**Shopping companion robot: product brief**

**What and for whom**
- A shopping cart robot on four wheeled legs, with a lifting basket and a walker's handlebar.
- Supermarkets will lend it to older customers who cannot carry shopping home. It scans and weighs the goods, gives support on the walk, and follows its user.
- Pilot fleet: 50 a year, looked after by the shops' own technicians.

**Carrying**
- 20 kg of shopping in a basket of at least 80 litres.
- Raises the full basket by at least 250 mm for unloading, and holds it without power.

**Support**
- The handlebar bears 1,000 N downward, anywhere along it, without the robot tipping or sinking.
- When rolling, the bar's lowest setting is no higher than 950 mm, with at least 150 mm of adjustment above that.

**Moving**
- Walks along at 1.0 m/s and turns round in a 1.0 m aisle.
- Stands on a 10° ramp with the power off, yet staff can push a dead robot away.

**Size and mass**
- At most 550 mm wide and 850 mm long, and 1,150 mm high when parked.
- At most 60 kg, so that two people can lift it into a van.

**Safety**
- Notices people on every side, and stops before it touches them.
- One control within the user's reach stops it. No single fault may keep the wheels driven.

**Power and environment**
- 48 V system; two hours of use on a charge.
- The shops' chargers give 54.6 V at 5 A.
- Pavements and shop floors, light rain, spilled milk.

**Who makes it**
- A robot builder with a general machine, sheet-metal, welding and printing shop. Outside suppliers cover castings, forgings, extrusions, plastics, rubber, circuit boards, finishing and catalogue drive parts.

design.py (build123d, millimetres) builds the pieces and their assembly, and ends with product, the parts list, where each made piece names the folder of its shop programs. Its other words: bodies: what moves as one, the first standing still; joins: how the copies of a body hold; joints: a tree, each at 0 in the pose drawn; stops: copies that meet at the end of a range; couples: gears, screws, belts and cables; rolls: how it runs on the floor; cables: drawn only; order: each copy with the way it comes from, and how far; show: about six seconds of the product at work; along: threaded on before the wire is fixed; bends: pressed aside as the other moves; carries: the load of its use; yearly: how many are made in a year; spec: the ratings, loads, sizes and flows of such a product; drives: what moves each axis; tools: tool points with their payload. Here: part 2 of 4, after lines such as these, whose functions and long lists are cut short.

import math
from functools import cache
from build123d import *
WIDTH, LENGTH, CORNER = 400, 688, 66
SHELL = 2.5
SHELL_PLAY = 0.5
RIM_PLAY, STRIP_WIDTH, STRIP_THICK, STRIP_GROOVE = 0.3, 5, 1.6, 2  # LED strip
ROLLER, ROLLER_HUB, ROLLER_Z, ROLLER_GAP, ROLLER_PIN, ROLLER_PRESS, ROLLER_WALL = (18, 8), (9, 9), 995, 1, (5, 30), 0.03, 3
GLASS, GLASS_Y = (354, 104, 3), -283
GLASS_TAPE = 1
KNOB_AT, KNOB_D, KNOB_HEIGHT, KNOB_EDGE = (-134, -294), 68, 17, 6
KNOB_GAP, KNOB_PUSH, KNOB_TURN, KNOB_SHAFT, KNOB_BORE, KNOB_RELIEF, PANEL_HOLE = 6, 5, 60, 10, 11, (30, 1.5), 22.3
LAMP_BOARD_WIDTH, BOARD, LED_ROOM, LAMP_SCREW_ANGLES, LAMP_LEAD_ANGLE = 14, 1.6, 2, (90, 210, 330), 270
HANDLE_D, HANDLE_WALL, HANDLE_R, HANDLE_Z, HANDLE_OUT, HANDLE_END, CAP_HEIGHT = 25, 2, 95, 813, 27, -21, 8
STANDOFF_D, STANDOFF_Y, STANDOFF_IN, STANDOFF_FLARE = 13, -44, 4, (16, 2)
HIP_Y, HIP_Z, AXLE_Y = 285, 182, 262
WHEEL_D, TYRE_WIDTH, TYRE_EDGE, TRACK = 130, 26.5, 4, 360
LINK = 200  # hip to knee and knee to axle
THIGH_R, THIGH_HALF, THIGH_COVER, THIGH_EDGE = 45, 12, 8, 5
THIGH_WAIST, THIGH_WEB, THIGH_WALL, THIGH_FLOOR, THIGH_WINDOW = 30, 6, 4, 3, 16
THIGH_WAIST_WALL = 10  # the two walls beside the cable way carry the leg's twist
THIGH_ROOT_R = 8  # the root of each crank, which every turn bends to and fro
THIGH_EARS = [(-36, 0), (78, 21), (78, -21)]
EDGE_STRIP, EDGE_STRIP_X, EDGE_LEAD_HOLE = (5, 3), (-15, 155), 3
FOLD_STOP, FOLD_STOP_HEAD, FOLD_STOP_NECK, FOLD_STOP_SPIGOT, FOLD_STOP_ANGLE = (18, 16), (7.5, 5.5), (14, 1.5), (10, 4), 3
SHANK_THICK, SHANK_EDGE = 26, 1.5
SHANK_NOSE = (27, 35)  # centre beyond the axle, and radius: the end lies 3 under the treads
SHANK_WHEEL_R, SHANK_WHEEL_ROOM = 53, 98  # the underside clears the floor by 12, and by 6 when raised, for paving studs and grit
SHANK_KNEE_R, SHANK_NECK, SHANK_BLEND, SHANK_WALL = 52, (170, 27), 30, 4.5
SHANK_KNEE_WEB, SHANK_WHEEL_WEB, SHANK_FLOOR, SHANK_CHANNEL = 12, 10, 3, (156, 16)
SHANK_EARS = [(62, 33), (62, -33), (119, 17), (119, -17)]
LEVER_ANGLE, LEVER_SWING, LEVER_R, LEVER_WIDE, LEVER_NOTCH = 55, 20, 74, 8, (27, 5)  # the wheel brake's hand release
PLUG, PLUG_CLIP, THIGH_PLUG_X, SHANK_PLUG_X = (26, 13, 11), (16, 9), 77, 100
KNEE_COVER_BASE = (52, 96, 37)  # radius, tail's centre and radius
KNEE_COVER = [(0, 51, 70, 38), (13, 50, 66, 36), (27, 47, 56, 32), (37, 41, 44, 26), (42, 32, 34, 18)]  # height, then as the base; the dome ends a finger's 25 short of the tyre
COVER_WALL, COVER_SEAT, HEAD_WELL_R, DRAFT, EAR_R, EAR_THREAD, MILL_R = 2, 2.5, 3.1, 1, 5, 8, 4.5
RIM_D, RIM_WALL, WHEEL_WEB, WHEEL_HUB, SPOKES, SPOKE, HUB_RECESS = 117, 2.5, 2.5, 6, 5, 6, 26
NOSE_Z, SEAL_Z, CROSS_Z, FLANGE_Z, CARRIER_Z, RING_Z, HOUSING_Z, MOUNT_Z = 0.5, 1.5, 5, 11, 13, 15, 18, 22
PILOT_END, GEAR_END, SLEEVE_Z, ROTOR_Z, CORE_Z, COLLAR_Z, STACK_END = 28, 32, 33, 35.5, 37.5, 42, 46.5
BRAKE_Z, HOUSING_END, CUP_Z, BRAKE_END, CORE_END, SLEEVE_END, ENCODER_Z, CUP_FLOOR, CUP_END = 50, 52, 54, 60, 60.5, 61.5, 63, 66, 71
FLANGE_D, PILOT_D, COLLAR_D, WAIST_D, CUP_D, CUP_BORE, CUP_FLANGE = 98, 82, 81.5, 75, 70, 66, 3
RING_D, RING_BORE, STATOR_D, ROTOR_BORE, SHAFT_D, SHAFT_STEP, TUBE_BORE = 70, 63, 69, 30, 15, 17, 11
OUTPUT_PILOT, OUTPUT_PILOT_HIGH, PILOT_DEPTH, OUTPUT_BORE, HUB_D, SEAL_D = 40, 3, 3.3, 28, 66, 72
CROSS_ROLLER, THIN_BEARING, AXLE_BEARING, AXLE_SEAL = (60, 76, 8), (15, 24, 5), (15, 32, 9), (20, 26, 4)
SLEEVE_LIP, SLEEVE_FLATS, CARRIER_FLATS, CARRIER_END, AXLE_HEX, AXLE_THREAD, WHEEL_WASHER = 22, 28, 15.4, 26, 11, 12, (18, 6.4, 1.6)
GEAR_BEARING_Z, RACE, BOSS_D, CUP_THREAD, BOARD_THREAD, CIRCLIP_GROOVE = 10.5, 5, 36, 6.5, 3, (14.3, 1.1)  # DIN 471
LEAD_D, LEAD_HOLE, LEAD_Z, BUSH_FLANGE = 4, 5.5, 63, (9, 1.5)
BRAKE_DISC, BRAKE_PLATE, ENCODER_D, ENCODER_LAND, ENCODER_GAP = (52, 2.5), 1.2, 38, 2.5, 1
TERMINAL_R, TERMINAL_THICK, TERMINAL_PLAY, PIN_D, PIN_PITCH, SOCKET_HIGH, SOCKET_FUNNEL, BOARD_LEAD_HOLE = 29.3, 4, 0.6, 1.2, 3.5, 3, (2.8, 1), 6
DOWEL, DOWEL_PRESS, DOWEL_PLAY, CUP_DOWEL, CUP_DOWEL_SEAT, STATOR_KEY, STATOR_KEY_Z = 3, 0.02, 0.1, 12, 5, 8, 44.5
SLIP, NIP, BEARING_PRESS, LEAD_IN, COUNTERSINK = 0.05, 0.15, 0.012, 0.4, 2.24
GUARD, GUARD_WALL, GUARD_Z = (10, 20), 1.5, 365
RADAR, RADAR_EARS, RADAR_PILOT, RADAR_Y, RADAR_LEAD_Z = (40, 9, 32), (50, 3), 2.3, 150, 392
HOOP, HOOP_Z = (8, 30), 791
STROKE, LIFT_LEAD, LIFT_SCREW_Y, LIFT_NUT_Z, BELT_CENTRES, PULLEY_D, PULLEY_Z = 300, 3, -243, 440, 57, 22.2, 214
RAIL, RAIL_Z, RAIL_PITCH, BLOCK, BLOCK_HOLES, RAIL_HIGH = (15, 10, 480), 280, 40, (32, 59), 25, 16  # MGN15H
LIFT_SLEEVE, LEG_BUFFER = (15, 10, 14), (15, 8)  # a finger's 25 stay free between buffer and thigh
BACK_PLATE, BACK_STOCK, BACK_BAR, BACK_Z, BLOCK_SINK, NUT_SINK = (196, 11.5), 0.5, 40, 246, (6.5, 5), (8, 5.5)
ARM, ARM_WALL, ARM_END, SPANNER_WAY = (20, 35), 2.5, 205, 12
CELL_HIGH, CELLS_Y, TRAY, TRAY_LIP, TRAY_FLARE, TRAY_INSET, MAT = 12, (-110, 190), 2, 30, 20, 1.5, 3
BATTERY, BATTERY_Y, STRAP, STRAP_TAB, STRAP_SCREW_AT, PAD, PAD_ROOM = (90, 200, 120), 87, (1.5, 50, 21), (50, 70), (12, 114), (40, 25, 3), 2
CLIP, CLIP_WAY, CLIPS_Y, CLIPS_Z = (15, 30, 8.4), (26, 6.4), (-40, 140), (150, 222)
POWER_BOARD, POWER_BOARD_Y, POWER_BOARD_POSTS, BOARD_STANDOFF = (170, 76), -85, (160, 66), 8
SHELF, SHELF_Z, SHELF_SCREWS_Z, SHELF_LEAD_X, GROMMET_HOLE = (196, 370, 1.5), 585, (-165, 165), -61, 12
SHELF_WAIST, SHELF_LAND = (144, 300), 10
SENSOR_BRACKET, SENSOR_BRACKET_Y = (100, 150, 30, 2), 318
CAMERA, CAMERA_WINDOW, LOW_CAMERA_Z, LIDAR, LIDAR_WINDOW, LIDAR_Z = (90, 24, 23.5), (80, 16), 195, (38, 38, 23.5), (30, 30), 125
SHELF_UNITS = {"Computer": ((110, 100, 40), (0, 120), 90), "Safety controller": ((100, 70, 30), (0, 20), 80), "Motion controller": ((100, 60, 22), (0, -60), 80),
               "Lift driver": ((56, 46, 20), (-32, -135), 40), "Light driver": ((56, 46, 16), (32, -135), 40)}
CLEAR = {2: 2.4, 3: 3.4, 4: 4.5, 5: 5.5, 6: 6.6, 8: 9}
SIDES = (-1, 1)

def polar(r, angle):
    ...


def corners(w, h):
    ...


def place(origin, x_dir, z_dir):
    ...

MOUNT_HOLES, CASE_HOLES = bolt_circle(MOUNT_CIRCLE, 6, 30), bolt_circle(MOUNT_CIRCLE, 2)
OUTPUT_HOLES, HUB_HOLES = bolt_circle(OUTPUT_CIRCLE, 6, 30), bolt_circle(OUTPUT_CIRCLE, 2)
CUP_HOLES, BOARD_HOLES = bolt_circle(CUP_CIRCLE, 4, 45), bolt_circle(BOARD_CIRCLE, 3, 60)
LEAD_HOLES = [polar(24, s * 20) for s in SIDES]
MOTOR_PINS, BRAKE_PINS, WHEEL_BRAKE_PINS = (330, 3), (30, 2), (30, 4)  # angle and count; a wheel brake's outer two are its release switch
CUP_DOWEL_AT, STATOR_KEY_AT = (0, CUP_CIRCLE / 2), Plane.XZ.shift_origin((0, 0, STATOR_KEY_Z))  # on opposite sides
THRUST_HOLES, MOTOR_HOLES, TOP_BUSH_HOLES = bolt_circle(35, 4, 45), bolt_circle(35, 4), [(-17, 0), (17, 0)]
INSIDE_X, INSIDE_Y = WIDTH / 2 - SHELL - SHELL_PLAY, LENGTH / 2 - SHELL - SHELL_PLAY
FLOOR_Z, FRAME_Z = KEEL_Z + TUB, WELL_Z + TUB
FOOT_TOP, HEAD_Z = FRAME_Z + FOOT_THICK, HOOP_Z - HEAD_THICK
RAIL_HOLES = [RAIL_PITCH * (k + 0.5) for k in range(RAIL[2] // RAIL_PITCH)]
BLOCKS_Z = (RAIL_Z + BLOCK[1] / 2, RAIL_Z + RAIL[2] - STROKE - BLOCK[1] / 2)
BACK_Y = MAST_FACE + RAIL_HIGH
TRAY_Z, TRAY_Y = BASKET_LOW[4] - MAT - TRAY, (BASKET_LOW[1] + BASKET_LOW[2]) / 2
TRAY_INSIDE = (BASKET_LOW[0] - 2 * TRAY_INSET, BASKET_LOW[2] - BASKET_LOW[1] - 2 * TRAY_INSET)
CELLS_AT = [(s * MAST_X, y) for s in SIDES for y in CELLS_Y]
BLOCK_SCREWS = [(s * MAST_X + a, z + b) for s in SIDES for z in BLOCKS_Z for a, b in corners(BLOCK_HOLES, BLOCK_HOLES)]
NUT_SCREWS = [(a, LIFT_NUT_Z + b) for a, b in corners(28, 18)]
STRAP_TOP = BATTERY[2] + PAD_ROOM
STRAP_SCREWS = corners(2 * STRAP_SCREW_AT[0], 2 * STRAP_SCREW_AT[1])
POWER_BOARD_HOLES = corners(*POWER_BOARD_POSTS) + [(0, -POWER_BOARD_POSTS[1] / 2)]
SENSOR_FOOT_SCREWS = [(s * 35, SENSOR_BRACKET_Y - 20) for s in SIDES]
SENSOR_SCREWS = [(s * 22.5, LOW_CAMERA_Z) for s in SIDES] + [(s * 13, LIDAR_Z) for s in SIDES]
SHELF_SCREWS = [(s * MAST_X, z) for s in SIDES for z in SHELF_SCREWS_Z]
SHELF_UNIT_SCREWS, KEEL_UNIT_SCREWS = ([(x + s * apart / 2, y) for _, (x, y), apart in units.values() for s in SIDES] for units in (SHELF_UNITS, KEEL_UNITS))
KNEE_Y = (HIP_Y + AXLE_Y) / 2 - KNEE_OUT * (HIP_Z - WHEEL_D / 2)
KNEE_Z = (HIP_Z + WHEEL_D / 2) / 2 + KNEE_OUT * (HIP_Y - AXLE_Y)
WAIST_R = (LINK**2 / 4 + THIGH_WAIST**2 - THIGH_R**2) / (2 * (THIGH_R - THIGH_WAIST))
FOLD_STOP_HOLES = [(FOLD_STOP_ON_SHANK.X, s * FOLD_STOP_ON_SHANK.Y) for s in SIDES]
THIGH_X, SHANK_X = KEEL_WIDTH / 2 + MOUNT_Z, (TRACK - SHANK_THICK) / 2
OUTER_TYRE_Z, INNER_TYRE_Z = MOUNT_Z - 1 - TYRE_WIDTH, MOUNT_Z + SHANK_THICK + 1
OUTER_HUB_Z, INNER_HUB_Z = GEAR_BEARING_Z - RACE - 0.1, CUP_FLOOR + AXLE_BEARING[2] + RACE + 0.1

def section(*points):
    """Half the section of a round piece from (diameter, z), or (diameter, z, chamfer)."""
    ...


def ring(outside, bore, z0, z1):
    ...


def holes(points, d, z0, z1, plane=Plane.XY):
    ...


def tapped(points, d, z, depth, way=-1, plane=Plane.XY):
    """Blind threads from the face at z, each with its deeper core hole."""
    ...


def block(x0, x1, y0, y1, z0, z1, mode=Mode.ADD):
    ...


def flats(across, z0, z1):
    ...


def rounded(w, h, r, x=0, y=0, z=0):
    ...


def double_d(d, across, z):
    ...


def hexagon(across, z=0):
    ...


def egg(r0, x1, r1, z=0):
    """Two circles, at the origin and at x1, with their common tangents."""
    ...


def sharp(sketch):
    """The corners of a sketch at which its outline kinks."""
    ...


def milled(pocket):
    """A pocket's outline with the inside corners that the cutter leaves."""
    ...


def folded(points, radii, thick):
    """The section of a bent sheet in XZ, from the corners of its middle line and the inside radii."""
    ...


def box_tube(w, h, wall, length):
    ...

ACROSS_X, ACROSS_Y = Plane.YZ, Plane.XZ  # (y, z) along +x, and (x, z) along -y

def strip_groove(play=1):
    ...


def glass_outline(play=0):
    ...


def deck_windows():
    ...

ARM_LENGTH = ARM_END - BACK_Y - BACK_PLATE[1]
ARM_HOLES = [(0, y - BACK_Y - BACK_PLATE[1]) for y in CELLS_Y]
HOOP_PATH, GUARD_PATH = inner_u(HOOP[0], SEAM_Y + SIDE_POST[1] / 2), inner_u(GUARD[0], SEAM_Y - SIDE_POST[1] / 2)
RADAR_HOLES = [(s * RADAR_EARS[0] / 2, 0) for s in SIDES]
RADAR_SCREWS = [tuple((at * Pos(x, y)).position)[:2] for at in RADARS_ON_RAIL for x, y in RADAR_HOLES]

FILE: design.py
def bent_bar(u, size, wall=0):
    x, y, end, r = u
    with BuildPart() as bar:
        with BuildLine() as path:
            FilletPolyline((-x, end), (-x, -y), (x, -y), (x, end), radius=r)
        with BuildSketch(Plane((-x, end, 0), x_dir=(1, 0, 0), z_dir=(0, -1, 0))):
            Rectangle(*size)
            if wall:
                Rectangle(size[0] - 2 * wall, size[1] - 2 * wall, mode=Mode.SUBTRACT)
        sweep(path=path.wire())
    return bar.part


def make_hoop():
    with BuildPart() as hoop:
        add(bent_bar(HOOP_PATH, HOOP))
        high = HANDLE_Z - HOOP_Z - HOOP[1] / 2
        holes([(STANDOFF_Y, high)], CLEAR[8], -WIDTH, WIDTH, ACROSS_X)
        holes([(0, high)], STANDOFF_D, 0, LENGTH, ACROSS_Y)
    return hoop.part


def make_bumper_rail():
    """One at each end: it backs the shell behind the bumpers, and takes a knock into the frame."""
    with BuildPart() as guard:
        add(bent_bar(GUARD_PATH, GUARD, GUARD_WALL))
        holes([(0, 0)], 3, INSIDE_Y - GUARD[0] - 1, INSIDE_Y - GUARD[0] / 2, ACROSS_Y)  # vent for welding
        holes(RADAR_SCREWS, RADAR_PILOT, 0, GUARD[1])
    return guard.part


def carrier_blank(stock=0):
    """An arch: an upright on each rail, and a bar across the top for the nut."""
    (wide, thick), high = BACK_PLATE, BLOCKS_Z[1] + BLOCK[1] / 2 - BACK_Z
    with BuildPart() as blank:
        with BuildSketch(Plane.XY.offset(-stock)):
            add(rounded(wide, high, 4, y=BACK_Z + high / 2))
            add(rounded(wide - 2 * BACK_BAR, 2 * (high - BACK_BAR), 15, y=BACK_Z), mode=Mode.SUBTRACT)
        extrude(amount=thick + stock)
    return blank.part


def make_carrier_plate():
    thick = BACK_PLATE[1]
    with BuildPart() as plate:
        add(carrier_blank())
        for points, d, (head, deep) in ((BLOCK_SCREWS, 3, BLOCK_SINK), (NUT_SCREWS, 4, NUT_SINK)):
            holes(points, CLEAR[d], 0, thick)
            holes(points, head, thick - deep, thick)
    return plate.part


def make_carrier_arm():
    with BuildPart() as arm:
        add(box_tube(*ARM, ARM_WALL, ARM_LENGTH))
        holes(ARM_HOLES, CLEAR[4], 0, ARM[1], ACROSS_Y)
        holes(ARM_HOLES, SPANNER_WAY, 0, -ARM[1], ACROSS_Y)
    return arm.part


TRAY_HOLES, TRAY_NOTCH = [(x, y - TRAY_Y) for x, y in CELLS_AT], 30


def make_weigh_tray():
    """Its flared lips catch the basket 12 off its place, and centre it to 1.4."""
    with BuildPart() as tray:
        for inside, other, turn in ((*TRAY_INSIDE, 0), (*TRAY_INSIDE[::-1], 90)):
            x = inside / 2 + TRAY / 2 * math.tan(math.radians(45 - TRAY_FLARE / 2))
            out, up = polar(TRAY_LIP, 90 - TRAY_FLARE)
            lips = folded([(-x - out, TRAY / 2 + up), (-x, TRAY / 2), (x, TRAY / 2), (x + out, TRAY / 2 + up)], (TRAY, TRAY), TRAY)
            extrude(lips.rotate(Axis.Z, turn), amount=other / 2 - TRAY_NOTCH, both=True)
        holes(TRAY_HOLES, CLEAR[4], 0, TRAY)
    return tray.part


def make_tray_mat():
    with BuildPart() as mat:
        extrude(rounded(TRAY_INSIDE[0] - 40, TRAY_INSIDE[1] - 20, 50), amount=MAT)
        holes(TRAY_HOLES, 12, 0, MAT)
    return mat.part


def make_battery_strap():
    """It runs the length of the pack: its legs stop the pack fore and aft, and two tabs sideways."""
    (thick, wide, foot), (tab, down) = STRAP, STRAP_TAB
    x, y, top = BATTERY[0] / 2 + SHELL_PLAY + thick / 2, BATTERY[1] / 2 + SHELL_PLAY + thick / 2, STRAP_TOP + thick / 2
    with BuildPart() as strap:
        hat = folded([(-y - foot, thick / 2), (-y, thick / 2), (-y, top), (y, top), (y, thick / 2), (y + foot, thick / 2)], [2] * 4, thick)
        extrude(hat.rotate(Axis.Z, 90), amount=wide / 2, both=True)
        extrude(folded([(-x, top - down), (-x, top), (x, top), (x, top - down)], [2] * 2, thick), amount=tab / 2, both=True)
        holes(STRAP_SCREWS, CLEAR[4], 0, thick)
    return strap.part


def make_sensor_bracket():
    wide, high, foot, thick = SENSOR_BRACKET
    with BuildPart() as bracket:
        extrude(folded([(-foot, thick / 2), (-thick / 2, thick / 2), (-thick / 2, high)], [2], thick), amount=wide / 2, both=True)
        holes([(y - SENSOR_BRACKET_Y, x) for x, y in SENSOR_FOOT_SCREWS], 5.4, 0, thick)  # for M4 clinch nuts
        holes([(x, z - FLOOR_Z) for x, z in SENSOR_SCREWS], CLEAR[3], -thick, 0, ACROSS_X)
        holes([(0, z - FLOOR_Z) for z in (LOW_CAMERA_Z, LIDAR_Z)], 12, -thick, 0, ACROSS_X)
    return bracket.part


def make_electronics_shelf():
    with BuildPart() as shelf:
        with BuildSketch():
            RectangleRounded(SHELF[0], SHELF[1], 8)
            for s in SIDES:
                add(rounded(SHELF[0], SHELF_WAIST[1], 12, x=s * (SHELF[0] + SHELF_WAIST[0]) / 2), mode=Mode.SUBTRACT)
            for (_, high, _), at, apart in SHELF_UNITS.values():
                add(rounded(apart - 2 * SHELF_LAND, high - 2 * SHELF_LAND, 5, *at), mode=Mode.SUBTRACT)
        extrude(amount=SHELF[2])
        holes(SHELF_SCREWS, CLEAR[3], 0, SHELF[2])
        holes(SHELF_UNIT_SCREWS, CLEAR[4], 0, SHELF[2])
        holes([(SHELF_LEAD_X, 0)], GROMMET_HOLE, 0, SHELF[2])
    return shelf.part


def make_power_board():
    with BuildPart() as board:
        extrude(rounded(*POWER_BOARD, 3), amount=BOARD)
        holes(POWER_BOARD_HOLES, 3.2, 0, BOARD)
    return board.part


# Legs
NOSE_ROOM = FLANGE_D / 2 + 2
END_FOR_END = Pos(LINK, 0, 0) * Rot(0, 180, 0)


def thigh_outline(inset=0):
    """Two round ends and a waist of one arc a side."""
    r, w = THIGH_R - inset, THIGH_WAIST - inset
    a, b = polar(r, math.degrees(math.atan2(THIGH_WAIST + WAIST_R, LINK / 2)))
    with BuildSketch() as outline:
        with BuildLine():
            ThreePointArc((a, b), (-r, 0), (a, -b))
            ThreePointArc((a, -b), (LINK / 2, -w), (LINK - a, -b))
            ThreePointArc((LINK - a, -b), (LINK + r, 0), (LINK - a, b))
            ThreePointArc((LINK - a, b), (LINK / 2, w), (a, b))
        make_face()
    return outline.sketch


def thigh_pocket(start=-LINK, wall=THIGH_WALL):
    """The hollow of one face, from start to just past the middle, round the ears that take the cover's screws."""
    end = (LINK + THIGH_WINDOW) / 2
    with BuildSketch() as pocket:
        add(thigh_outline(wall))
        with Locations(((start + end) / 2, 0)):
            Rectangle(end - start, LINK, mode=Mode.INTERSECT)
        for x, y in THIGH_EARS:
            SlotCenterPoint((x, y + math.copysign(10, y)) if y else (x - 10, 0), (x, y), 2 * EAR_R, mode=Mode.SUBTRACT)
    return milled(pocket.sketch)


def thigh_hollow():
    """What is cut from the hip's end: room for the drive's nose, its pilot, and the way for the cables."""
    with BuildPart() as hollow:
        revolve(section((0, -THIGH_HALF), (2 * NOSE_ROOM, -THIGH_HALF), (2 * NOSE_ROOM, 0), (OUTPUT_PILOT, 0, LEAD_IN), (OUTPUT_PILOT, PILOT_DEPTH),
                        (OUTPUT_BORE, PILOT_DEPTH), (OUTPUT_BORE, THIGH_HALF), (0, THIGH_HALF)), Axis.Z)
        fillet(hollow.edges().filter_by(GeomType.CIRCLE).group_by(SortBy.RADIUS)[-1].sort_by(Axis.Z)[-1], THIGH_ROOT_R)
        extrude(thigh_pocket().moved(Pos(0, 0, THIGH_WEB)), amount=THIGH_HALF - THIGH_WEB, dir=(0, 0, 1))
        extrude(thigh_pocket(NOSE_ROOM + THIGH_WALL, THIGH_WAIST_WALL).moved(Pos(0, 0, THIGH_HALF)), amount=2 * THIGH_HALF - THIGH_FLOOR, dir=(0, 0, -1))
    return hollow.part


def make_thigh():
    """A cranked link, the same end for end: both drive outputs bolt to its middle plane."""
    with BuildPart() as thigh:
        extrude(thigh_outline(), amount=THIGH_HALF, both=True)
        for end in (Location(), END_FOR_END):
            add(thigh_hollow().moved(end), mode=Mode.SUBTRACT)
            holes(OUTPUT_HOLES, CLEAR[5], 0, THIGH_WEB, Plane(end))
            tapped(THIGH_EARS, 3, THIGH_HALF, EAR_THREAD, plane=Plane(end))
        holes([(LINK / 2, EDGE_STRIP[0] / 2)], EDGE_LEAD_HOLE, -THIGH_R, THIGH_R, ACROSS_Y)  # for the sensing edge's lead, on a left or a right leg
    return thigh.part


def thigh_cover_body(wall):
    with BuildPart() as body:
        with BuildSketch() as outline:
            add(thigh_outline(wall))
            with Locations((LINK, 0)):
                Circle(NOSE_ROOM + wall, mode=Mode.SUBTRACT)
            fillet(sharp(outline.sketch_local), 8 - wall)
        extrude(amount=THIGH_COVER - wall, dir=(0, 0, 1))
        fillet(body.edges().group_by(Axis.Z)[-1], THIGH_EDGE - wall)
    return body.part


def drafted_pin(r, high, at):
    return Solid.make_cone(r, r + high * math.tan(math.radians(DRAFT)), high, Plane(at))


def make_thigh_cover():
    with BuildPart() as cover:
        add(thigh_cover_body(0))
        add(thigh_cover_body(COVER_WALL), mode=Mode.SUBTRACT)
        add([drafted_pin(EAR_R, THIGH_COVER - COVER_WALL + 0.3, (x, y, 0)) for x, y in THIGH_EARS])
        add([drafted_pin(HEAD_WELL_R, THIGH_COVER, (x, y, COVER_SEAT)) for x, y in THIGH_EARS], mode=Mode.SUBTRACT)
        holes(THIGH_EARS, CLEAR[3], 0, COVER_SEAT)
    return cover.part


def shank_outline():
    with BuildSketch() as outline:
        add(egg(SHANK_KNEE_R, *SHANK_NECK))
        with Locations((LINK, 0)):
            add(egg(SHANK_WHEEL_R, *SHANK_NOSE))
        fillet(sharp(outline.sketch_local), SHANK_BLEND)
    return outline.sketch


def shank_ears(r=EAR_R, z=0):
    """Ears for the knee cover's screws, which run out into the wall."""
    with BuildSketch(Plane.XY.offset(z)) as ears:
        for x, y in SHANK_EARS:
            SlotCenterPoint((x + 6 * (x > KNEE_COVER_BASE[1]), y + math.copysign(10, y)), (x, y), 2 * r)
    return ears.sketch


def shank_pocket(deep):
    """The hollow under the knee cover. Its deep part leaves a boss for the fold stop, and runs on as a channel for the wheel's lead."""
    r0, x1, r1 = KNEE_COVER_BASE
    with BuildSketch() as pocket:
        add(egg(r0 - SHANK_WALL, x1, r1 - SHANK_WALL))
        if deep:
            with Locations((0, 0)):
                Rectangle(2 * SHANK_EARS[0][0], LINK, mode=Mode.SUBTRACT)
            SlotCenterPoint((x1 + 20, 0), (SHANK_CHANNEL[0] - SHANK_CHANNEL[1] / 2, 0), SHANK_CHANNEL[1])
            for x, y in FOLD_STOP_HOLES:
                SlotCenterPoint((x, y + math.copysign(10, y)), (x, y), FOLD_STOP[0], mode=Mode.SUBTRACT)
        add(shank_ears(), mode=Mode.SUBTRACT)
    return milled(pocket.sketch)


def rim_notches():
    """Ways through the rim: for the wheel drive's plug, and for the brake's lever on a left or a right leg."""
    with BuildSketch() as notches:
        with Locations((LINK - SHANK_WHEEL_ROOM / 2, 0)):
            RectangleRounded(24, SHANK_CHANNEL[1] - 1, MILL_R)
        for s in SIDES:
            angle = 180 + s * (LEVER_ANGLE + LEVER_SWING / 2)
            with Locations(Pos(LINK, 0) * Pos(*polar(SHANK_WHEEL_R - 2, angle))):
                RectangleRounded(20, LEVER_NOTCH[0], MILL_R, rotation=angle)
    return notches.sketch


def make_shank():
    axle = Plane(Pos(LINK, 0, 0))
    with BuildPart() as shank:
        extrude(shank_outline(), amount=SHANK_THICK, dir=(0, 0, 1))
        chamfer(shank.faces().sort_by(Axis.Z)[0].edges(), SHANK_EDGE)
        extrude(shank_pocket(False).moved(Pos(0, 0, SHANK_KNEE_WEB)), amount=SHANK_THICK, dir=(0, 0, 1), mode=Mode.SUBTRACT)
        extrude(shank_pocket(True).moved(Pos(0, 0, SHANK_FLOOR)), amount=SHANK_THICK, dir=(0, 0, 1), mode=Mode.SUBTRACT)
        holes([(LINK, 0)], SHANK_WHEEL_ROOM, 0, SHANK_THICK - SHANK_WHEEL_WEB)
        extrude(rim_notches(), amount=LEVER_NOTCH[1], dir=(0, 0, 1), mode=Mode.SUBTRACT)
        holes([(0, 0), (LINK, 0)], PILOT_D, 0, SHANK_THICK)
        seats = shank.edges().filter_by(GeomType.CIRCLE).filter_by(lambda e: abs(e.radius - PILOT_D / 2) < 0.01).sort_by(Axis.Z)
        chamfer([seats[0], seats[-1]], LEAD_IN)
        for plane in (Plane.XY, axle):
            holes(MOUNT_HOLES, 4, 0, SHANK_THICK, plane)
        tapped(SHANK_EARS, 3, SHANK_THICK, EAR_THREAD)
        holes(FOLD_STOP_HOLES, CLEAR[6], 0, SHANK_KNEE_WEB)
        holes(FOLD_STOP_HOLES, FOLD_STOP_SPIGOT[0], 0, FOLD_STOP_SPIGOT[1] + 0.5)
    return shank.part


def make_fold_stop():
    """The folded thigh lies on its flat, beside the sensing edge; the neck passes the thigh's cover. 1000 N on a corner of the handle press it with 2.5 kN: 45 MPa on the flat, 110 in the neck."""
    (d, high), (flat, head), (neck, foot), (spigot, deep) = FOLD_STOP, FOLD_STOP_HEAD, FOLD_STOP_NECK, FOLD_STOP_SPIGOT
    with BuildPart() as stop:
        revolve(section((6, -high), (d, -high, 0.3), (d, head - high), (neck, head - high), (neck, -foot), (d, -foot), (d, 0), (spigot - SLIP, 0), (spigot - SLIP, deep, LEAD_IN), (6, deep)), Axis.Z)
        block(-d, -flat, -d, d, -high, head - high, Mode.SUBTRACT)
    return stop.part


def knee_cover_body(wall):
    top = KNEE_COVER[-1][0]
    with BuildPart() as body:
        loft([egg(r0 - wall, x1, r1 - wall, z - wall * z / top) for z, r0, x1, r1 in KNEE_COVER])
    return body.part


def make_knee_cover():
    """A dome over the knee's drive, on a flat base whose tail roofs the wheel's lead below the tyre's edge."""
    top = KNEE_COVER[-1][0]
    with BuildPart() as room:
        add(knee_cover_body(COVER_WALL + 0.4))
        extrude(shank_ears(), amount=top, dir=(0, 0, 1), taper=-DRAFT, mode=Mode.SUBTRACT)
    with BuildPart() as cover:
        extrude(egg(*KNEE_COVER_BASE), amount=COVER_SEAT, dir=(0, 0, 1))
        add(knee_cover_body(0))
        add(room.part, mode=Mode.SUBTRACT)
        extrude(shank_ears(HEAD_WELL_R, COVER_SEAT), amount=top, dir=(0, 0, 1), taper=-DRAFT, mode=Mode.SUBTRACT)
        holes(SHANK_EARS, CLEAR[3], 0, COVER_SEAT)
    return cover.part


# Drives. The flanges of nose, ring gear, housing and brake are closed with anaerobic sealant.
def make_drive_housing():
    """A radial pin keys the stator to it and a dowel clocks brake and cup, so that the terminal pins meet their sockets within 0.4; the funnels catch 0.8."""
    with BuildPart() as housing:
        revolve(section((RING_D, HOUSING_Z, LEAD_IN), (FLANGE_D, HOUSING_Z, LEAD_IN), (FLANGE_D, MOUNT_Z, LEAD_IN), (PILOT_D - SLIP, MOUNT_Z), (PILOT_D - SLIP, PILOT_END),
                        (WAIST_D, PILOT_END), (WAIST_D, COLLAR_Z), (COLLAR_D, COLLAR_Z), (COLLAR_D, HOUSING_END, 0.8), (CUP_BORE, HOUSING_END, LEAD_IN), (CUP_BORE, STACK_END),
                        (STATOR_D, STACK_END), (STATOR_D, GEAR_END + 1.5), (RING_D, GEAR_END + 0.5)), Axis.Z)
        holes(MOUNT_HOLES, CLEAR[4], HOUSING_Z, MOUNT_Z)
        holes(CASE_HOLES, 3, HOUSING_Z, MOUNT_Z)
        tapped(CUP_HOLES, 3, HOUSING_END, CUP_THREAD)
        holes([CUP_DOWEL_AT], DOWEL - DOWEL_PRESS, HOUSING_END, HOUSING_END - CUP_DOWEL_SEAT)
        holes([CUP_DOWEL_AT], DOWEL - 0.2, HOUSING_END, HOUSING_END - CUP_DOWEL_SEAT - 1)
        holes([(0, 0)], DOWEL - DOWEL_PRESS, 0, COLLAR_D, STATOR_KEY_AT)
    return housing.part


def make_rotor_sleeve():
    bore, seat = THIN_BEARING[1] - BEARING_PRESS, ROTOR_BORE - SLIP
    with BuildPart() as sleeve:
        revolve(section((bore, SLEEVE_Z, LEAD_IN), (ROTOR_BORE + 3, SLEEVE_Z, 0.3), (ROTOR_BORE + 3, ROTOR_Z), (seat, ROTOR_Z), (seat, SLEEVE_END, LEAD_IN),
                        (SLEEVE_LIP, SLEEVE_END), (SLEEVE_LIP, CORE_END), (bore, CORE_END)), Axis.Z)
        flats(SLEEVE_FLATS - SLIP, BRAKE_Z, SLEEVE_END)
    return sleeve.part


def make_rotor_spacer():
    with BuildPart() as spacer:
        revolve(ring(THIN_BEARING[1] - 0.1, THIN_BEARING[1] - 2.5, CORE_Z + THIN_BEARING[2], CORE_END - THIN_BEARING[2]), Axis.Z)
    return spacer.part


def end_cup(boss, *lead_holes):
    """The cup over brake and servo drive; boss is its section from the back face to the floor."""
    groove = CUP_BORE + 2.4  # O-ring 66 x 1.5
    with BuildPart() as cup:
        revolve(section((groove, CUP_Z), (COLLAR_D, CUP_Z, 0.3), (COLLAR_D, CUP_Z + CUP_FLANGE, 0.3), (CUP_D, CUP_Z + CUP_FLANGE), (CUP_D, CUP_END, 0.8), *boss,
                        (CUP_BORE, CUP_FLOOR), (CUP_BORE, CUP_Z + 2), (groove, CUP_Z + 2)), Axis.Z)
        holes(CUP_HOLES, CLEAR[3], CUP_Z, CUP_Z + CUP_FLANGE)
        holes([CUP_DOWEL_AT], DOWEL + DOWEL_PLAY, CUP_Z, CUP_Z + CUP_FLANGE)
        tapped(BOARD_HOLES, 2, CUP_FLOOR, BOARD_THREAD, 1)
        holes(*lead_holes)
    return cup.part


TUBE_END = CUP_FLOOR + THIN_BEARING[2] + 2


def make_joint_cup():
    seat, back = THIN_BEARING[1] - BEARING_PRESS, CUP_FLOOR + THIN_BEARING[2]
    boss, lip = THIN_BEARING[1] + 6, THIN_BEARING[1] - 2.5
    return end_cup([(boss, CUP_END), (boss, back + 1.5, LEAD_IN), (lip, back + 1.5), (lip, back), (seat, back), (seat, CUP_FLOOR, LEAD_IN)], LEAD_HOLES, LEAD_HOLE, CUP_FLOOR, CUP_END)


def make_wheel_cup():
    seat, (_, seal, deep) = AXLE_BEARING[1] - BEARING_PRESS, AXLE_SEAL
    back = CUP_FLOOR + AXLE_BEARING[2]
    end = back + deep + 0.5
    return end_cup([(BOSS_D, CUP_END), (BOSS_D, end, LEAD_IN), (seal, end), (seal, back), (seat, back), (seat, CUP_FLOOR, LEAD_IN)],
                   [(0, LEAD_Z)], LEAD_HOLE, CUP_BORE / 2 - 1, CUP_D, ACROSS_X)


def make_joint_nose():
    """Nose and hub end short by more than the output bearing's width tolerance of 0.12, so that their screws clamp its rings."""
    seat, face = CROSS_ROLLER[1], RING_Z - NIP
    with BuildPart() as nose:
        revolve(section((HUB_D + 2, NOSE_Z), (PILOT_D, NOSE_Z, 1), (PILOT_D, FLANGE_Z), (FLANGE_D, FLANGE_Z, LEAD_IN), (FLANGE_D, face, LEAD_IN), (seat, face, LEAD_IN),
                        (seat, CROSS_Z), (SEAL_D, CROSS_Z, 0.3), (SEAL_D, SEAL_Z), (HUB_D + 2, SEAL_Z)), Axis.Z)
        holes(MOUNT_HOLES, CLEAR[4], FLANGE_Z, RING_Z)
        holes(CASE_HOLES, CLEAR[3], FLANGE_Z, RING_Z)
    return nose.part


HUB_SCREW_SEAT = 3.5

def make_output_hub():
    pilot, seat, face = OUTPUT_PILOT - SLIP, CROSS_ROLLER[0], CARRIER_Z - NIP
    with BuildPart() as hub:
        revolve(section((OUTPUT_BORE, -OUTPUT_PILOT_HIGH, LEAD_IN), (pilot, -OUTPUT_PILOT_HIGH, LEAD_IN), (pilot, 0), (HUB_D, 0, 0.3), (HUB_D, CROSS_Z, LEAD_IN), (seat, CROSS_Z),
                        (seat, face, LEAD_IN), (OUTPUT_BORE, face, LEAD_IN)), Axis.Z)
        holes(OUTPUT_HOLES, CLEAR[5], 0, CARRIER_Z)
        holes(HUB_HOLES, CLEAR[3], 0, CARRIER_Z)
        holes(HUB_HOLES, 6, 0, HUB_SCREW_SEAT)
    return hub.part


def make_cable_tube():
    with BuildPart() as tube:
        revolve(section((TUBE_BORE, CARRIER_Z, 0.8), (SHAFT_STEP - SLIP, CARRIER_Z, LEAD_IN), (SHAFT_STEP - SLIP, CORE_Z), (SHAFT_D, CORE_Z), (SHAFT_D, TUBE_END, LEAD_IN), (TUBE_BORE, TUBE_END, 0.8)), Axis.Z)
    return tube.part


CARRIER_START = GEAR_BEARING_Z + AXLE_BEARING[2]
AXLE_START, AXLE_END = OUTER_HUB_Z - WHEEL_HUB + 0.5, INNER_HUB_Z + WHEEL_HUB - 0.5


def turned_axle():
    end, step, a, b = AXLE_HEX + 2, SHAFT_STEP - SLIP, OUTER_HUB_Z, INNER_HUB_Z
    groove, wide = CIRCLIP_GROOVE
    with BuildPart() as axle:
        revolve(section((0, AXLE_START), (end, AXLE_START, 0.8), (end, a), (SHAFT_D, a, 0.3), (SHAFT_D, CARRIER_START), (step, CARRIER_START, 0.3), (step, CORE_Z), (SHAFT_D, CORE_Z),
                        (SHAFT_D, CUP_FLOOR - wide), (groove, CUP_FLOOR - wide), (groove, CUP_FLOOR), (SHAFT_D, CUP_FLOOR), (SHAFT_D, b, 0.3), (end, b), (end, AXLE_END, 0.8), (0, AXLE_END)), Axis.Z)
    return axle.part


def make_axle():
    """The carrier drives it by two flats, and it drives each wheel by a hexagon. Its shoulder takes outward thrust, and a circlip inward thrust."""
    with BuildPart() as axle:
        add(turned_axle())
        flats(CARRIER_FLATS - SLIP, CARRIER_START, CARRIER_END)
        for shoulder, end, way in ((OUTER_HUB_Z, AXLE_START, 1), (INNER_HUB_Z, AXLE_END, -1)):
            with BuildSketch(Plane.XY.offset(shoulder)):
                Circle(SHAFT_D / 2)
                RegularPolygon((AXLE_HEX - SLIP) / 2, 6, major_radius=False, mode=Mode.SUBTRACT)
            extrude(amount=end - shoulder, mode=Mode.SUBTRACT)
            tapped([(0, 0)], 6, end, AXLE_THREAD, way)
    return axle.part


def make_gear_shield():
    seat, (_, seal, deep) = AXLE_BEARING[1] - BEARING_PRESS, AXLE_SEAL
    front, spigot = GEAR_BEARING_Z - deep - 0.5, RING_BORE - SLIP
    with BuildPart() as shield:
        revolve(section((seal, front), (BOSS_D, front, LEAD_IN), (BOSS_D, FLANGE_Z), (FLANGE_D, FLANGE_Z, LEAD_IN), (FLANGE_D, RING_Z, LEAD_IN), (spigot, RING_Z), (spigot, RING_Z + 2, LEAD_IN),
                        (BOSS_D + 2, RING_Z + 2), (BOSS_D + 2, CARRIER_START, LEAD_IN), (seat, CARRIER_START, LEAD_IN), (seat, GEAR_BEARING_Z), (seal, GEAR_BEARING_Z)), Axis.Z)
        holes(MOUNT_HOLES, CLEAR[4], FLANGE_Z, RING_Z)
        holes(CASE_HOLES, CLEAR[3], FLANGE_Z, RING_Z)
    return shield.part


def spoke_pockets(z=0):
    with BuildSketch(Plane.XY.offset(z)) as pockets:
        Circle(RIM_D / 2 - RIM_WALL - 0.5)
        Circle(17, mode=Mode.SUBTRACT)
        with PolarLocations(RIM_D / 4, SPOKES):
            Rectangle(RIM_D / 2, SPOKE, mode=Mode.SUBTRACT)
        fillet(pockets.vertices(), MILL_R)
    return pockets.sketch


def make_outer_wheel():
    z0, z1, inside = OUTER_TYRE_Z, OUTER_TYRE_Z + TYRE_WIDTH, RIM_D - 2 * RIM_WALL
    with BuildPart() as wheel:
        revolve(section((0, OUTER_HUB_Z - WHEEL_HUB), (HUB_RECESS, OUTER_HUB_Z - WHEEL_HUB), (HUB_RECESS, z0, LEAD_IN), (RIM_D, z0, LEAD_IN), (RIM_D, z1, LEAD_IN), (inside, z1, LEAD_IN), (inside, OUTER_HUB_Z), (0, OUTER_HUB_Z)), Axis.Z)
        extrude(spoke_pockets(z0), amount=OUTER_HUB_Z - WHEEL_WEB - z0, dir=(0, 0, 1), mode=Mode.SUBTRACT)
        extrude(hexagon(AXLE_HEX, z0), amount=TYRE_WIDTH, mode=Mode.SUBTRACT)
    return wheel.part


def make_inner_wheel():
    z0, z1, inside = INNER_TYRE_Z, INNER_TYRE_Z + TYRE_WIDTH, RIM_D - 2 * RIM_WALL
    with BuildPart() as wheel:
        revolve(section((0, INNER_HUB_Z), (BOSS_D + 2, INNER_HUB_Z), (BOSS_D + 2, z1 - WHEEL_WEB), (inside, z1 - WHEEL_WEB), (inside, z0, LEAD_IN), (RIM_D, z0, LEAD_IN), (RIM_D, z1, LEAD_IN),
                        (BOSS_D + 12, z1), (BOSS_D + 6, INNER_HUB_Z + 2), (24, INNER_HUB_Z + WHEEL_HUB), (0, INNER_HUB_Z + WHEEL_HUB)), Axis.Z)
        extrude(hexagon(AXLE_HEX, INNER_HUB_Z), amount=WHEEL_HUB, mode=Mode.SUBTRACT)
    return wheel.part


def make_tyre():
    with BuildPart() as tyre:
        revolve(ring(WHEEL_D, RIM_D + 0.1, 0, TYRE_WIDTH), Axis.Z)
        fillet(tyre.edges().filter_by(GeomType.CIRCLE).group_by(SortBy.RADIUS)[-1], TYRE_EDGE)
    return tyre.part


# Standard parts
SOCKET = {2: 1.5, 3: 2.5, 4: 3, 5: 4, 6: 5, 8: 6}


def hex_socket(across, top, deep):
    extrude(hexagon(across, top), amount=-deep, mode=Mode.SUBTRACT)


@cache
def screw(kind, d, length):
    shank = [(0, -length), (d, -length, 0.1 * d)]
    with BuildPart() as part:
        if kind == "ISO4762":
            head = {2: 3.8, 3: 5.5, 4: 7, 5: 8.5, 6: 10, 8: 13}[d]
            revolve(section(*shank, (d, 0), (head, 0), (head, d, 0.1 * d), (0, d)), Axis.Z)
            hex_socket(SOCKET[d], d, 0.55 * d)
        elif kind == "ISO7380":
            head = {3: 5.7, 4: 7.6, 6: 10.5}[d]
            revolve(section(*shank, (d, 0), (head, 0), (head, 0.1 * d), (0.79 * head, 0.36 * d), (0.45 * head, 0.55 * d), (0, 0.55 * d)), Axis.Z)
            hex_socket(0.63 * d, 0.55 * d, 0.33 * d)
        elif kind == "ISO10642":
            revolve(section(*shank, (d, -0.62 * d), (COUNTERSINK * d, 0), (0, 0)), Axis.Z)
            hex_socket(0.63 * d, 0, 0.4 * d)
        elif kind == "ISO4026":
            revolve(section(*shank, (d, 0), (0, 0)), Axis.Z)
            hex_socket(d / 2, 0, d / 2)
        else:
            revolve(section((0, -length), (0.2 * d, -length), (d, 0.7 * d - length), (d, 0), (1.9 * d, 0), (1.9 * d, 0.82 * d, 0.3 * d), (0, 0.82 * d)), Axis.Z)
    return part.part


def round_part(*points):
    with BuildPart() as part:
        revolve(section(*points), Axis.Z)
    return part.part


def plain_ring(outside, bore, z0, z1):
    return round_part((bore, z0), (outside, z0), (outside, z1), (bore, z1))


def bearing_rings(size, split):
    bore, outside, wide = size
    return plain_ring(split, bore, 0, wide), plain_ring(outside, split + 0.4, 0, wide)


def lip_seal(bore, outside, wide):
    return round_part((bore, 0), (outside, 0), (outside, wide), (outside - 2, wide), (outside - 2, 1.2), (bore + 2, 1.2), (bore + 2, wide - 0.5), (bore, wide - 0.5))


def clinch_nut(d, shank, body):
    return round_part((d, -0.9), (shank, -0.9), (shank, 0), (body, 0), (body, 2), (d, 2))


def hex_nut(d, across, high):
    with BuildPart() as nut:
        extrude(hexagon(across), amount=high)
        holes([(0, 0)], d, 0, high)
    return nut.part


def dowel(d, length):
    return round_part((0, 0), (d, 0, 0.1 * d), (d, length, 0.1 * d), (0, length))


def circlip():  # DIN 471, 15 x 1
    with BuildPart() as clip:
        revolve(ring(CIRCLIP_GROOVE[0] + 4.4, CIRCLIP_GROOVE[0], -1, 0), Axis.Z, 340)
    return clip.part


def cable_clip():
    (long, wide, high), (way, deep) = CLIP, CLIP_WAY
    with BuildPart() as clip:
        block(-long / 2, long / 2, -wide / 2, wide / 2, 0, high)
        block(-long, long, -way / 2, way / 2, (high - deep) / 2, (high + deep) / 2, Mode.SUBTRACT)
    return clip.part


def grommet():
    lip, thick = GROMMET_HOLE + 2, SHELF[2]
    return round_part((6, -2), (lip, -2, 0.8), (lip, 0), (GROMMET_HOLE, 0), (GROMMET_HOLE, thick), (lip, thick), (lip, thick + 2, 0.8), (6, thick + 2))


def o_ring():
    with BuildPart() as cord:
        Torus(CUP_BORE / 2 + 0.75, 0.75)
    return cord.part


# Bought units, drawn by their outsides
def reducer_ring(joint):
    spigot = [(70, CARRIER_Z), (CROSS_ROLLER[1] - SLIP, CARRIER_Z, 0.3), (CROSS_ROLLER[1] - SLIP, RING_Z)] if joint else []
    inside = [(RING_BORE, RING_Z + 0.5), (70, RING_Z + 0.5)] if joint else [(RING_BORE, RING_Z)]
    with BuildPart() as gear:
        revolve(section(*spigot, (FLANGE_D, RING_Z), (FLANGE_D, HOUSING_Z), (RING_D - SLIP, HOUSING_Z), (RING_D - SLIP, GEAR_END, LEAD_IN), (26, GEAR_END), (26, GEAR_END - 0.6), (RING_BORE, GEAR_END - 0.6), *inside), Axis.Z)
        holes(MOUNT_HOLES, CLEAR[4], RING_Z, HOUSING_Z)
        holes(CASE_HOLES, CLEAR[3], RING_Z, HOUSING_Z)
    return gear.part


def joint_carrier():
    with BuildPart() as carrier:
        revolve(section((TUBE_BORE + 2, FLANGE_Z, 0.8), (OUTPUT_BORE - SLIP, FLANGE_Z, 0.3), (OUTPUT_BORE - SLIP, CARRIER_Z), (65, CARRIER_Z), (65, RING_Z), (RING_BORE - 1, RING_Z), (RING_BORE - 1, GEAR_END - 1),
                        (25, GEAR_END - 1), (25, MOUNT_Z), (SHAFT_STEP, MOUNT_Z), (SHAFT_STEP, CARRIER_Z), (TUBE_BORE + 2, CARRIER_Z)), Axis.Z)
        holes(OUTPUT_HOLES, 5, CARRIER_Z, CARRIER_Z + 9)
        holes(HUB_HOLES, 3, CARRIER_Z, CARRIER_Z + 9)
    return carrier.part


def wheel_carrier():
    with BuildPart() as carrier:
        revolve(section((0, CARRIER_START), (20, CARRIER_START), (20, CARRIER_START + 1), (RING_BORE - 1, CARRIER_START + 1), (RING_BORE - 1, GEAR_END - 1), (25, GEAR_END - 1), (25, CARRIER_END), (0, CARRIER_END)), Axis.Z)
        extrude(double_d(SHAFT_STEP, CARRIER_FLATS, CARRIER_START), amount=CARRIER_END - CARRIER_START, mode=Mode.SUBTRACT)
    return carrier.part


def reducer_sun(start):
    seat = THIN_BEARING[1] - SLIP
    return round_part((18, start), (seat, start), (seat, CORE_Z, 0.3), (21.5, CORE_Z), (21.5, CORE_Z - 1), (18, CORE_Z - 1))


SERVO_Z, STATOR_KEY_R = CUP_FLOOR - BOARD, COLLAR_D / 2 - SLIP - STATOR_KEY
SOCKET_Z, DISC_Z, ENCODER_START = SERVO_Z - SOCKET_HIGH, BRAKE_Z + BRAKE_PLATE, SLEEVE_END - ENCODER_LAND


def terminal(pins, z, play=0):
    """The moulding round a row of pins or their sockets."""
    angle, count = pins
    with BuildSketch(Plane.XY.offset(z)) as body:
        with PolarLocations(TERMINAL_R, 1, angle):
            Rectangle(TERMINAL_THICK + 2 * play, count * PIN_PITCH + 2 * play)
    return body.sketch


def pin_places(pins):
    angle, count = pins
    return [tuple(Vector(TERMINAL_R, (k - (count - 1) / 2) * PIN_PITCH).rotate(Axis.Z, angle))[:2] for k in range(count)]


def contact_pins(pins, z):
    """They enter the servo drive's sockets as the cup goes on, once the brake's spigot and the dowel guide it."""
    return [Solid.make_cylinder(PIN_D / 2, SERVO_Z - 0.4 - z, Plane((x, y, z))) for x, y in pin_places(pins)]


def stator():
    z0, z1, d = STACK_END - 10, STACK_END, STATOR_D - SLIP
    with BuildPart() as winding:
        revolve(section((42, z0), (45, z0 - 3), (64, z0 - 3, 1), (64, z0), (d, z0), (d, z1), (64, z1), (64, z1 + 3, 1), (45, z1 + 3), (42, z1)), Axis.Z)
        extrude(terminal(MOTOR_PINS, z1), amount=CORE_END - z1)
        add(contact_pins(MOTOR_PINS, CORE_END))
        half = (DOWEL + DOWEL_PLAY) / 2
        block(-half, half, -STATOR_D, 0.5 - STATOR_KEY_R, z0, z1, Mode.SUBTRACT)
    return winding.part


LEVER_RIM, LEVER_GROOVE, LEVER_Z = (86, 50.5), (84, 51.5, 53), MOUNT_Z + SHANK_THICK - LEVER_NOTCH[1] + 1


def brake_body(wheel):
    """Its springs press the disc against its own counter plate. A wheel's brake has a grooved rim for the release ring."""
    d, room, (disc, thick) = CUP_BORE - SLIP, ENCODER_D + 2 * ENCODER_GAP, BRAKE_DISC
    (rim, front), (groove, a, b), bore = LEVER_RIM, LEVER_GROOVE, ROTOR_BORE + 2
    lips = [(COLLAR_D + 0.5, HOUSING_END), (COLLAR_D + 0.5, front), (rim, front), (rim, a), (groove, a), (groove, b), (rim, b), (rim, CUP_Z)]
    with BuildPart() as brake:
        revolve(section((bore, BRAKE_Z), (d, BRAKE_Z, 0.3), (d, HOUSING_END), *(lips if wheel else [(COLLAR_D, HOUSING_END), (COLLAR_D, CUP_Z)]), (d, CUP_Z), (d, BRAKE_END, 0.5),
                        (room, BRAKE_END), (room, ENCODER_START - ENCODER_GAP), (bore, ENCODER_START - ENCODER_GAP)), Axis.Z)
        holes([(0, 0)], disc + 1, DISC_Z - 0.1, DISC_Z + thick + 0.1)
        holes(CUP_HOLES, CLEAR[3], HOUSING_END, CUP_Z)
        holes([CUP_DOWEL_AT], DOWEL + DOWEL_PLAY, HOUSING_END, CUP_Z)
        extrude(terminal(MOTOR_PINS, BRAKE_Z, TERMINAL_PLAY), amount=BRAKE_END - BRAKE_Z, mode=Mode.SUBTRACT)
        add(contact_pins(WHEEL_BRAKE_PINS if wheel else BRAKE_PINS, BRAKE_END))
    return brake.part


def brake_disc():
    d, thick = BRAKE_DISC
    with BuildPart() as disc:
        revolve(ring(d, 0, DISC_Z, DISC_Z + thick), Axis.Z)
        extrude(double_d(ROTOR_BORE, SLEEVE_FLATS, DISC_Z), amount=thick, mode=Mode.SUBTRACT)
    return disc.part


def brake_lever():
    """A cam ring, cranked out between the tyres. Swung over, it latches with the brake open, and its switch opens the leg's guard loop, which keeps all drives off."""
    (groove, a, b), r, half = LEVER_GROOVE, LEVER_RIM[0] / 2 + 0.2, LEVER_WIDE / 2
    with BuildPart() as lever:
        revolve(ring(LEVER_RIM[0] + 2, groove + 2 * SLIP, a + SLIP, b - SLIP), Axis.Z)
        block(r, r + 2, -half, half, LEVER_Z, b - SLIP)
        block(r, LEVER_R, -half, half, LEVER_Z, LEVER_Z + 2)
        block(WHEEL_D / 2 - 5, LEVER_R, -half, half, LEVER_Z - 14, LEVER_Z)
    return lever.part


def motor_encoder():
    return round_part((ROTOR_BORE, ENCODER_START), (ENCODER_D, ENCODER_START), (ENCODER_D, ENCODER_Z), (28, ENCODER_Z), (28, SLEEVE_END), (ROTOR_BORE, SLEEVE_END))


def output_encoder():
    end = CUP_FLOOR - CIRCLIP_GROOVE[1] - 0.4
    return round_part((SHAFT_D + SLIP, CORE_END), (17.5, CORE_END), (17.5, ENCODER_Z - 1), (27, ENCODER_Z - 1), (27, ENCODER_Z), (17.5, ENCODER_Z), (17.5, end), (SHAFT_D + SLIP, end))


def servo_drive():
    """A joint's two leads come through the board, and their cores go to the land between the holes."""
    mouth, deep = SOCKET_FUNNEL
    with BuildPart() as drive:
        revolve(ring(CUP_BORE - 1, 22, SERVO_Z, CUP_FLOOR), Axis.Z)
        with BuildSketch(Plane.XY.offset(SERVO_Z)):
            with PolarLocations(26, 3, 96, 72):
                Rectangle(6, 5)
            with PolarLocations(26, 3, 216, 72):
                Rectangle(6, 5)
            with Locations((CUP_BORE / 2 - 7, 0)):  # where its leads are soldered
                Rectangle(12, 10)
        extrude(amount=-2.5)
        block(-19, -11.5, -2.5, 2.5, SERVO_Z - 0.9, SERVO_Z)  # read heads of both encoders
        for pins in (MOTOR_PINS, WHEEL_BRAKE_PINS):
            extrude(terminal(pins, SOCKET_Z), amount=SOCKET_HIGH)
            holes(pin_places(pins), PIN_D, SOCKET_Z, SERVO_Z)
            add([Solid.make_cone(mouth / 2, PIN_D / 2, deep, Plane((x, y, SOCKET_Z))) for x, y in pin_places(pins)], mode=Mode.SUBTRACT)
        holes(LEAD_HOLES, BOARD_LEAD_HOLE, SERVO_Z, CUP_FLOOR)
        holes(BOARD_HOLES, CLEAR[2], SERVO_Z, CUP_FLOOR)
    return drive.part


def lead_bush():
    wide, high = BUSH_FLANGE
    return round_part((LEAD_D, -2), (LEAD_HOLE - SLIP, -2, 0.3), (LEAD_HOLE - SLIP, 0), (wide, 0), (wide, high, LEAD_IN), (LEAD_D, high))


def drive_plug():
    """Plug and receptacle, mated, in their clip."""
    (long, wide, high), (clip, foot) = PLUG, PLUG_CLIP
    with BuildPart() as plug:
        block(-clip / 2, clip / 2, -wide / 2, wide / 2, 0, foot)
        block(-long / 2, long / 2, -wide / 2, wide / 2, foot, foot + high)
    return plug.part


def edge_strip():
    """It lies along the thigh's lower edge, where the leg closes on the shank, the fold stop and the inner tyre."""
    (wide, thick), (start, end) = EDGE_STRIP, EDGE_STRIP_X
    with BuildPart() as strip:
        with BuildSketch():
            add(thigh_outline(-thick))
            add(thigh_outline(), mode=Mode.SUBTRACT)
            with Locations(((start + end) / 2, THIGH_R)):
                Rectangle(end - start, 2 * THIGH_R, mode=Mode.INTERSECT)
        extrude(amount=wide / 2, both=True)
    return strip.part


def leg_buffer():
    d, high = LEG_BUFFER
    return round_part((0, 0), (d, 0), (d, high, 1), (0, high))


def rail():
    with BuildPart() as bar:
        block(-RAIL[0] / 2, RAIL[0] / 2, 0, RAIL[2], 0, RAIL[1])
        holes([(0, z) for z in RAIL_HOLES], 3.5, 0, RAIL[1])
        holes([(0, z) for z in RAIL_HOLES], 6, RAIL[1] - 4.5, RAIL[1])
    return bar.part


def rail_block():
    with BuildPart() as slider:
        block(-BLOCK[0] / 2, BLOCK[0] / 2, -BLOCK[1] / 2, BLOCK[1] / 2, 4, RAIL_HIGH)
        block(-RAIL[0] / 2 - SLIP, RAIL[0] / 2 + SLIP, -BLOCK[1], BLOCK[1], 0, RAIL[1] + SLIP, Mode.SUBTRACT)
        holes(corners(BLOCK_HOLES, BLOCK_HOLES), 3, RAIL_HIGH - 4, RAIL_HIGH)
    return slider.part


THRUST_HIGH, LIFT_JOURNAL, LIFT_MOTOR_HIGH, CELL_STUD = 24, 8, 140, 7


def lift_screw():
    low, high = FOOT_TOP + THRUST_HIGH, HEAD_Z - 2
    with BuildPart() as shaft:
        revolve(section((0, PULLEY_Z), (LIFT_JOURNAL, PULLEY_Z, LEAD_IN), (LIFT_JOURNAL, low), (12, low), (12, high), (LIFT_JOURNAL, high), (LIFT_JOURNAL, HOOP_Z + 9, LEAD_IN), (0, HOOP_Z + 9)), Axis.Z)
        block(LIFT_JOURNAL / 2 - 0.5, 6, -6, 6, PULLEY_Z, PULLEY_Z + 8, Mode.SUBTRACT)
    return shaft.part


def lift_nut():
    deep = BACK_Y - LIFT_SCREW_Y
    with BuildPart() as nut:
        block(-20, 20, -12, deep, -15, 15)
        holes([(0, 0)], 12.1, -15, 15)
        holes([(a, z - LIFT_NUT_Z) for a, z in NUT_SCREWS], 4, -deep, 10 - deep, ACROSS_Y)
    return nut.part


def thrust_housing():  # FK8
    with BuildPart() as unit:
        extrude(rounded(35, 35, 6), amount=9)
        revolve(ring(28, 0, 0, THRUST_HIGH - 1), Axis.Z)
        holes([(0, 0)], 14.2, 0, THRUST_HIGH)
        holes(THRUST_HOLES, CLEAR[3], 0, 5)
        holes(THRUST_HOLES, 6.5, 5, 9)
    return unit.part


def top_bush():
    with BuildPart() as bush:
        with BuildSketch():
            SlotOverall(44, 16)
        extrude(amount=4)
        Cylinder(8, 8, align=(Align.CENTER, Align.CENTER, Align.MIN))
        holes([(0, 0)], LIFT_JOURNAL + 0.1, 0, 8)
        holes(TOP_BUSH_HOLES, CLEAR[4], 0, 4)
    return bush.part


def lift_motor():
    with BuildPart() as motor:
        revolve(section((8.1, -2), (22, -2), (22, 0), (42, 0), (42, 110), (38, 110), (38, LIFT_MOTOR_HIGH, 2), (0, LIFT_MOTOR_HIGH), (0, 20), (8.1, 20)), Axis.Z)
        holes(MOTOR_HOLES, 3, 0, 8)
    return motor.part


def lift_motor_shaft():
    end = PULLEY_Z - FOOT_TOP
    with BuildPart() as shaft:
        revolve(section((0, end), (LIFT_JOURNAL, end, LEAD_IN), (LIFT_JOURNAL, 19.9), (0, 19.9)), Axis.Z)
        block(LIFT_JOURNAL / 2 - 0.5, 6, -6, 6, end, end + 8, Mode.SUBTRACT)
    return shaft.part


def pulley():
    with BuildPart() as wheel:
        revolve(section((LIFT_JOURNAL, 0), (18, 0), (18, 8), (26, 8), (26, 9), (PULLEY_D, 9), (PULLEY_D, 19), (26, 19), (26, 20), (LIFT_JOURNAL, 20)), Axis.Z)
        holes([(0, 4)], 4, 0, 10, ACROSS_X)
    return wheel.part


def belt():
    with BuildPart() as band:
        with BuildSketch():
            SlotCenterToCenter(BELT_CENTRES, PULLEY_D + 3, rotation=90)
            SlotCenterToCenter(BELT_CENTRES, PULLEY_D, rotation=90, mode=Mode.SUBTRACT)
        extrude(amount=9)
    return band.part


def load_cell():
    return round_part((0, -CELL_STUD), (4, -CELL_STUD), (4, 0), (20, 0), (20, CELL_HIGH - 1), (14, CELL_HIGH), (4, CELL_HIGH), (4, CELL_HIGH - 8), (0, CELL_HIGH - 8))


def limit_switch():
    with BuildPart() as switch:
        block(-8, 16, -11, 11, 0, 8)
        holes([(0, s * 7) for s in SIDES], CLEAR[3], 0, 8)
    return switch.part


def cased_unit(size, apart=0, d=4, window=None):
    """A box that stands on z = 0, with two tapped holes from below, and a window that stands out on top."""
    with BuildPart() as unit:
        extrude(rounded(size[0], size[1], 3), amount=size[2])
        if apart:
            holes([(s * apart / 2, 0) for s in SIDES], d, 0, 8)
        if window:
            extrude(rounded(*window, 7, z=size[2]), amount=SHELL)
    return unit.part


def radar():
    """It looks out through the shell, which needs no window."""
    (long, thick, high), (apart, ear) = RADAR, RADAR_EARS
    with BuildPart() as unit:
        extrude(rounded(long, thick, 1), amount=high)
        extrude(rounded(apart + thick, thick, 3), amount=ear)
        holes(RADAR_HOLES, CLEAR[3], 0, ear)
    return unit.part


def guide_roller():
    (d, wide), (hub, long) = ROLLER, ROLLER_HUB
    return plain_ring(hub, ROLLER_PIN[0], -long / 2, long / 2), round_part((hub + 0.4, -wide / 2), (d, -wide / 2, 0.8), (d, wide / 2, 0.8), (hub + 0.4, wide / 2))


def battery():
    with BuildPart() as pack:
        extrude(rounded(BATTERY[0], BATTERY[1], 6), amount=BATTERY[2])
        fillet(pack.edges().group_by(Axis.Z)[-1], 4)
    return pack.part


def panel_unit(deep):
    """A unit for a 22.3 hole, which threads into its own nut behind the wall."""
    return round_part((0, -deep), (22, -deep, 1), (22, 0), (29, 0), (29, 3, 0.8), (16, 3), (16, 7, 1), (0, 7))


def knob_switch():
    return round_part((0, -42), (22, -42, 1), (22, 0), (26, 0), (26, 0.8), (KNOB_SHAFT + 0.15, 0.8), (KNOB_SHAFT + 0.15, -20), (0, -20))


def knob_plunger():
    return round_part((0, KNOB_PUSH - 20), (KNOB_SHAFT + 0.07, KNOB_PUSH - 20), (KNOB_SHAFT + 0.07, KNOB_GAP + KNOB_BORE, 0.5), (0, KNOB_GAP + KNOB_BORE))


def glass_panel():
    with BuildPart() as glass:
        extrude(glass_outline(), amount=-GLASS[2])
        holes([KNOB_AT], PANEL_HOLE, 0, -GLASS[2])
    return glass.part


def glass_tape():
    """It holds and seals the glass, and gives as the deck grows and shrinks under it."""
    with BuildPart() as tape:
        extrude(glass_outline(), amount=-GLASS_TAPE)
        for window in deck_windows():
            extrude(window, amount=-GLASS_TAPE, mode=Mode.SUBTRACT)
        holes([KNOB_AT], PANEL_HOLE, 0, -GLASS_TAPE)
    return tape.part


def led_strip():
    with BuildPart() as strip:
        extrude(strip_groove(0), amount=STRIP_THICK, dir=(0, 0, 1))
    return strip.part


# Places. Legs count rear left, rear right, front left, front right; drives count four hips, four knees, four wheels.
LEGS = [(sx, sy) for sy in SIDES for sx in SIDES]
LEG_NAMES = ["rear left", "rear right", "front left", "front right"]
THIGH_WAY = [Vector(0, sy * (KNEE_Y - HIP_Y), KNEE_Z - HIP_Z) for _, sy in LEGS]
SHANK_WAY = [Vector(0, sy * (AXLE_Y - KNEE_Y), WHEEL_D / 2 - KNEE_Z) for _, sy in LEGS]
HIPS = [(sx * THIGH_X, sy * HIP_Y, HIP_Z) for sx, sy in LEGS]
KNEES = [(sx * THIGH_X, sy * KNEE_Y, KNEE_Z) for sx, sy in LEGS]
AXLES = [(sx * (SHANK_X + SHANK_THICK + MOUNT_Z), sy * AXLE_Y, WHEEL_D / 2) for sx, sy in LEGS]
OUT = [Vector(sx, 0, 0) for sx, _ in LEGS]
THIGHS = [place(HIPS[k], THIGH_WAY[k], OUT[k]) for k in range(4)]
SHANKS = [place(KNEES[k], SHANK_WAY[k], OUT[k]) * Pos(0, 0, MOUNT_Z) for k in range(4)]
THIGH_ENDS = THIGHS + [at * END_FOR_END for at in THIGHS]
FIXED = ([place(HIPS[k], (0, -LEGS[k][1], 0), -OUT[k]) for k in range(4)] + [place(KNEES[k], SHANK_WAY[k], OUT[k]) for k in range(4)]
         + [place(AXLES[k], -SHANK_WAY[k], -OUT[k]) for k in range(4)])
FLIP = Rot(180, 0, 0)
TURNING = [at * FLIP for at in THIGH_ENDS] + FIXED[8:]
JOINTS, WHEELS = FIXED[:8], FIXED[8:]
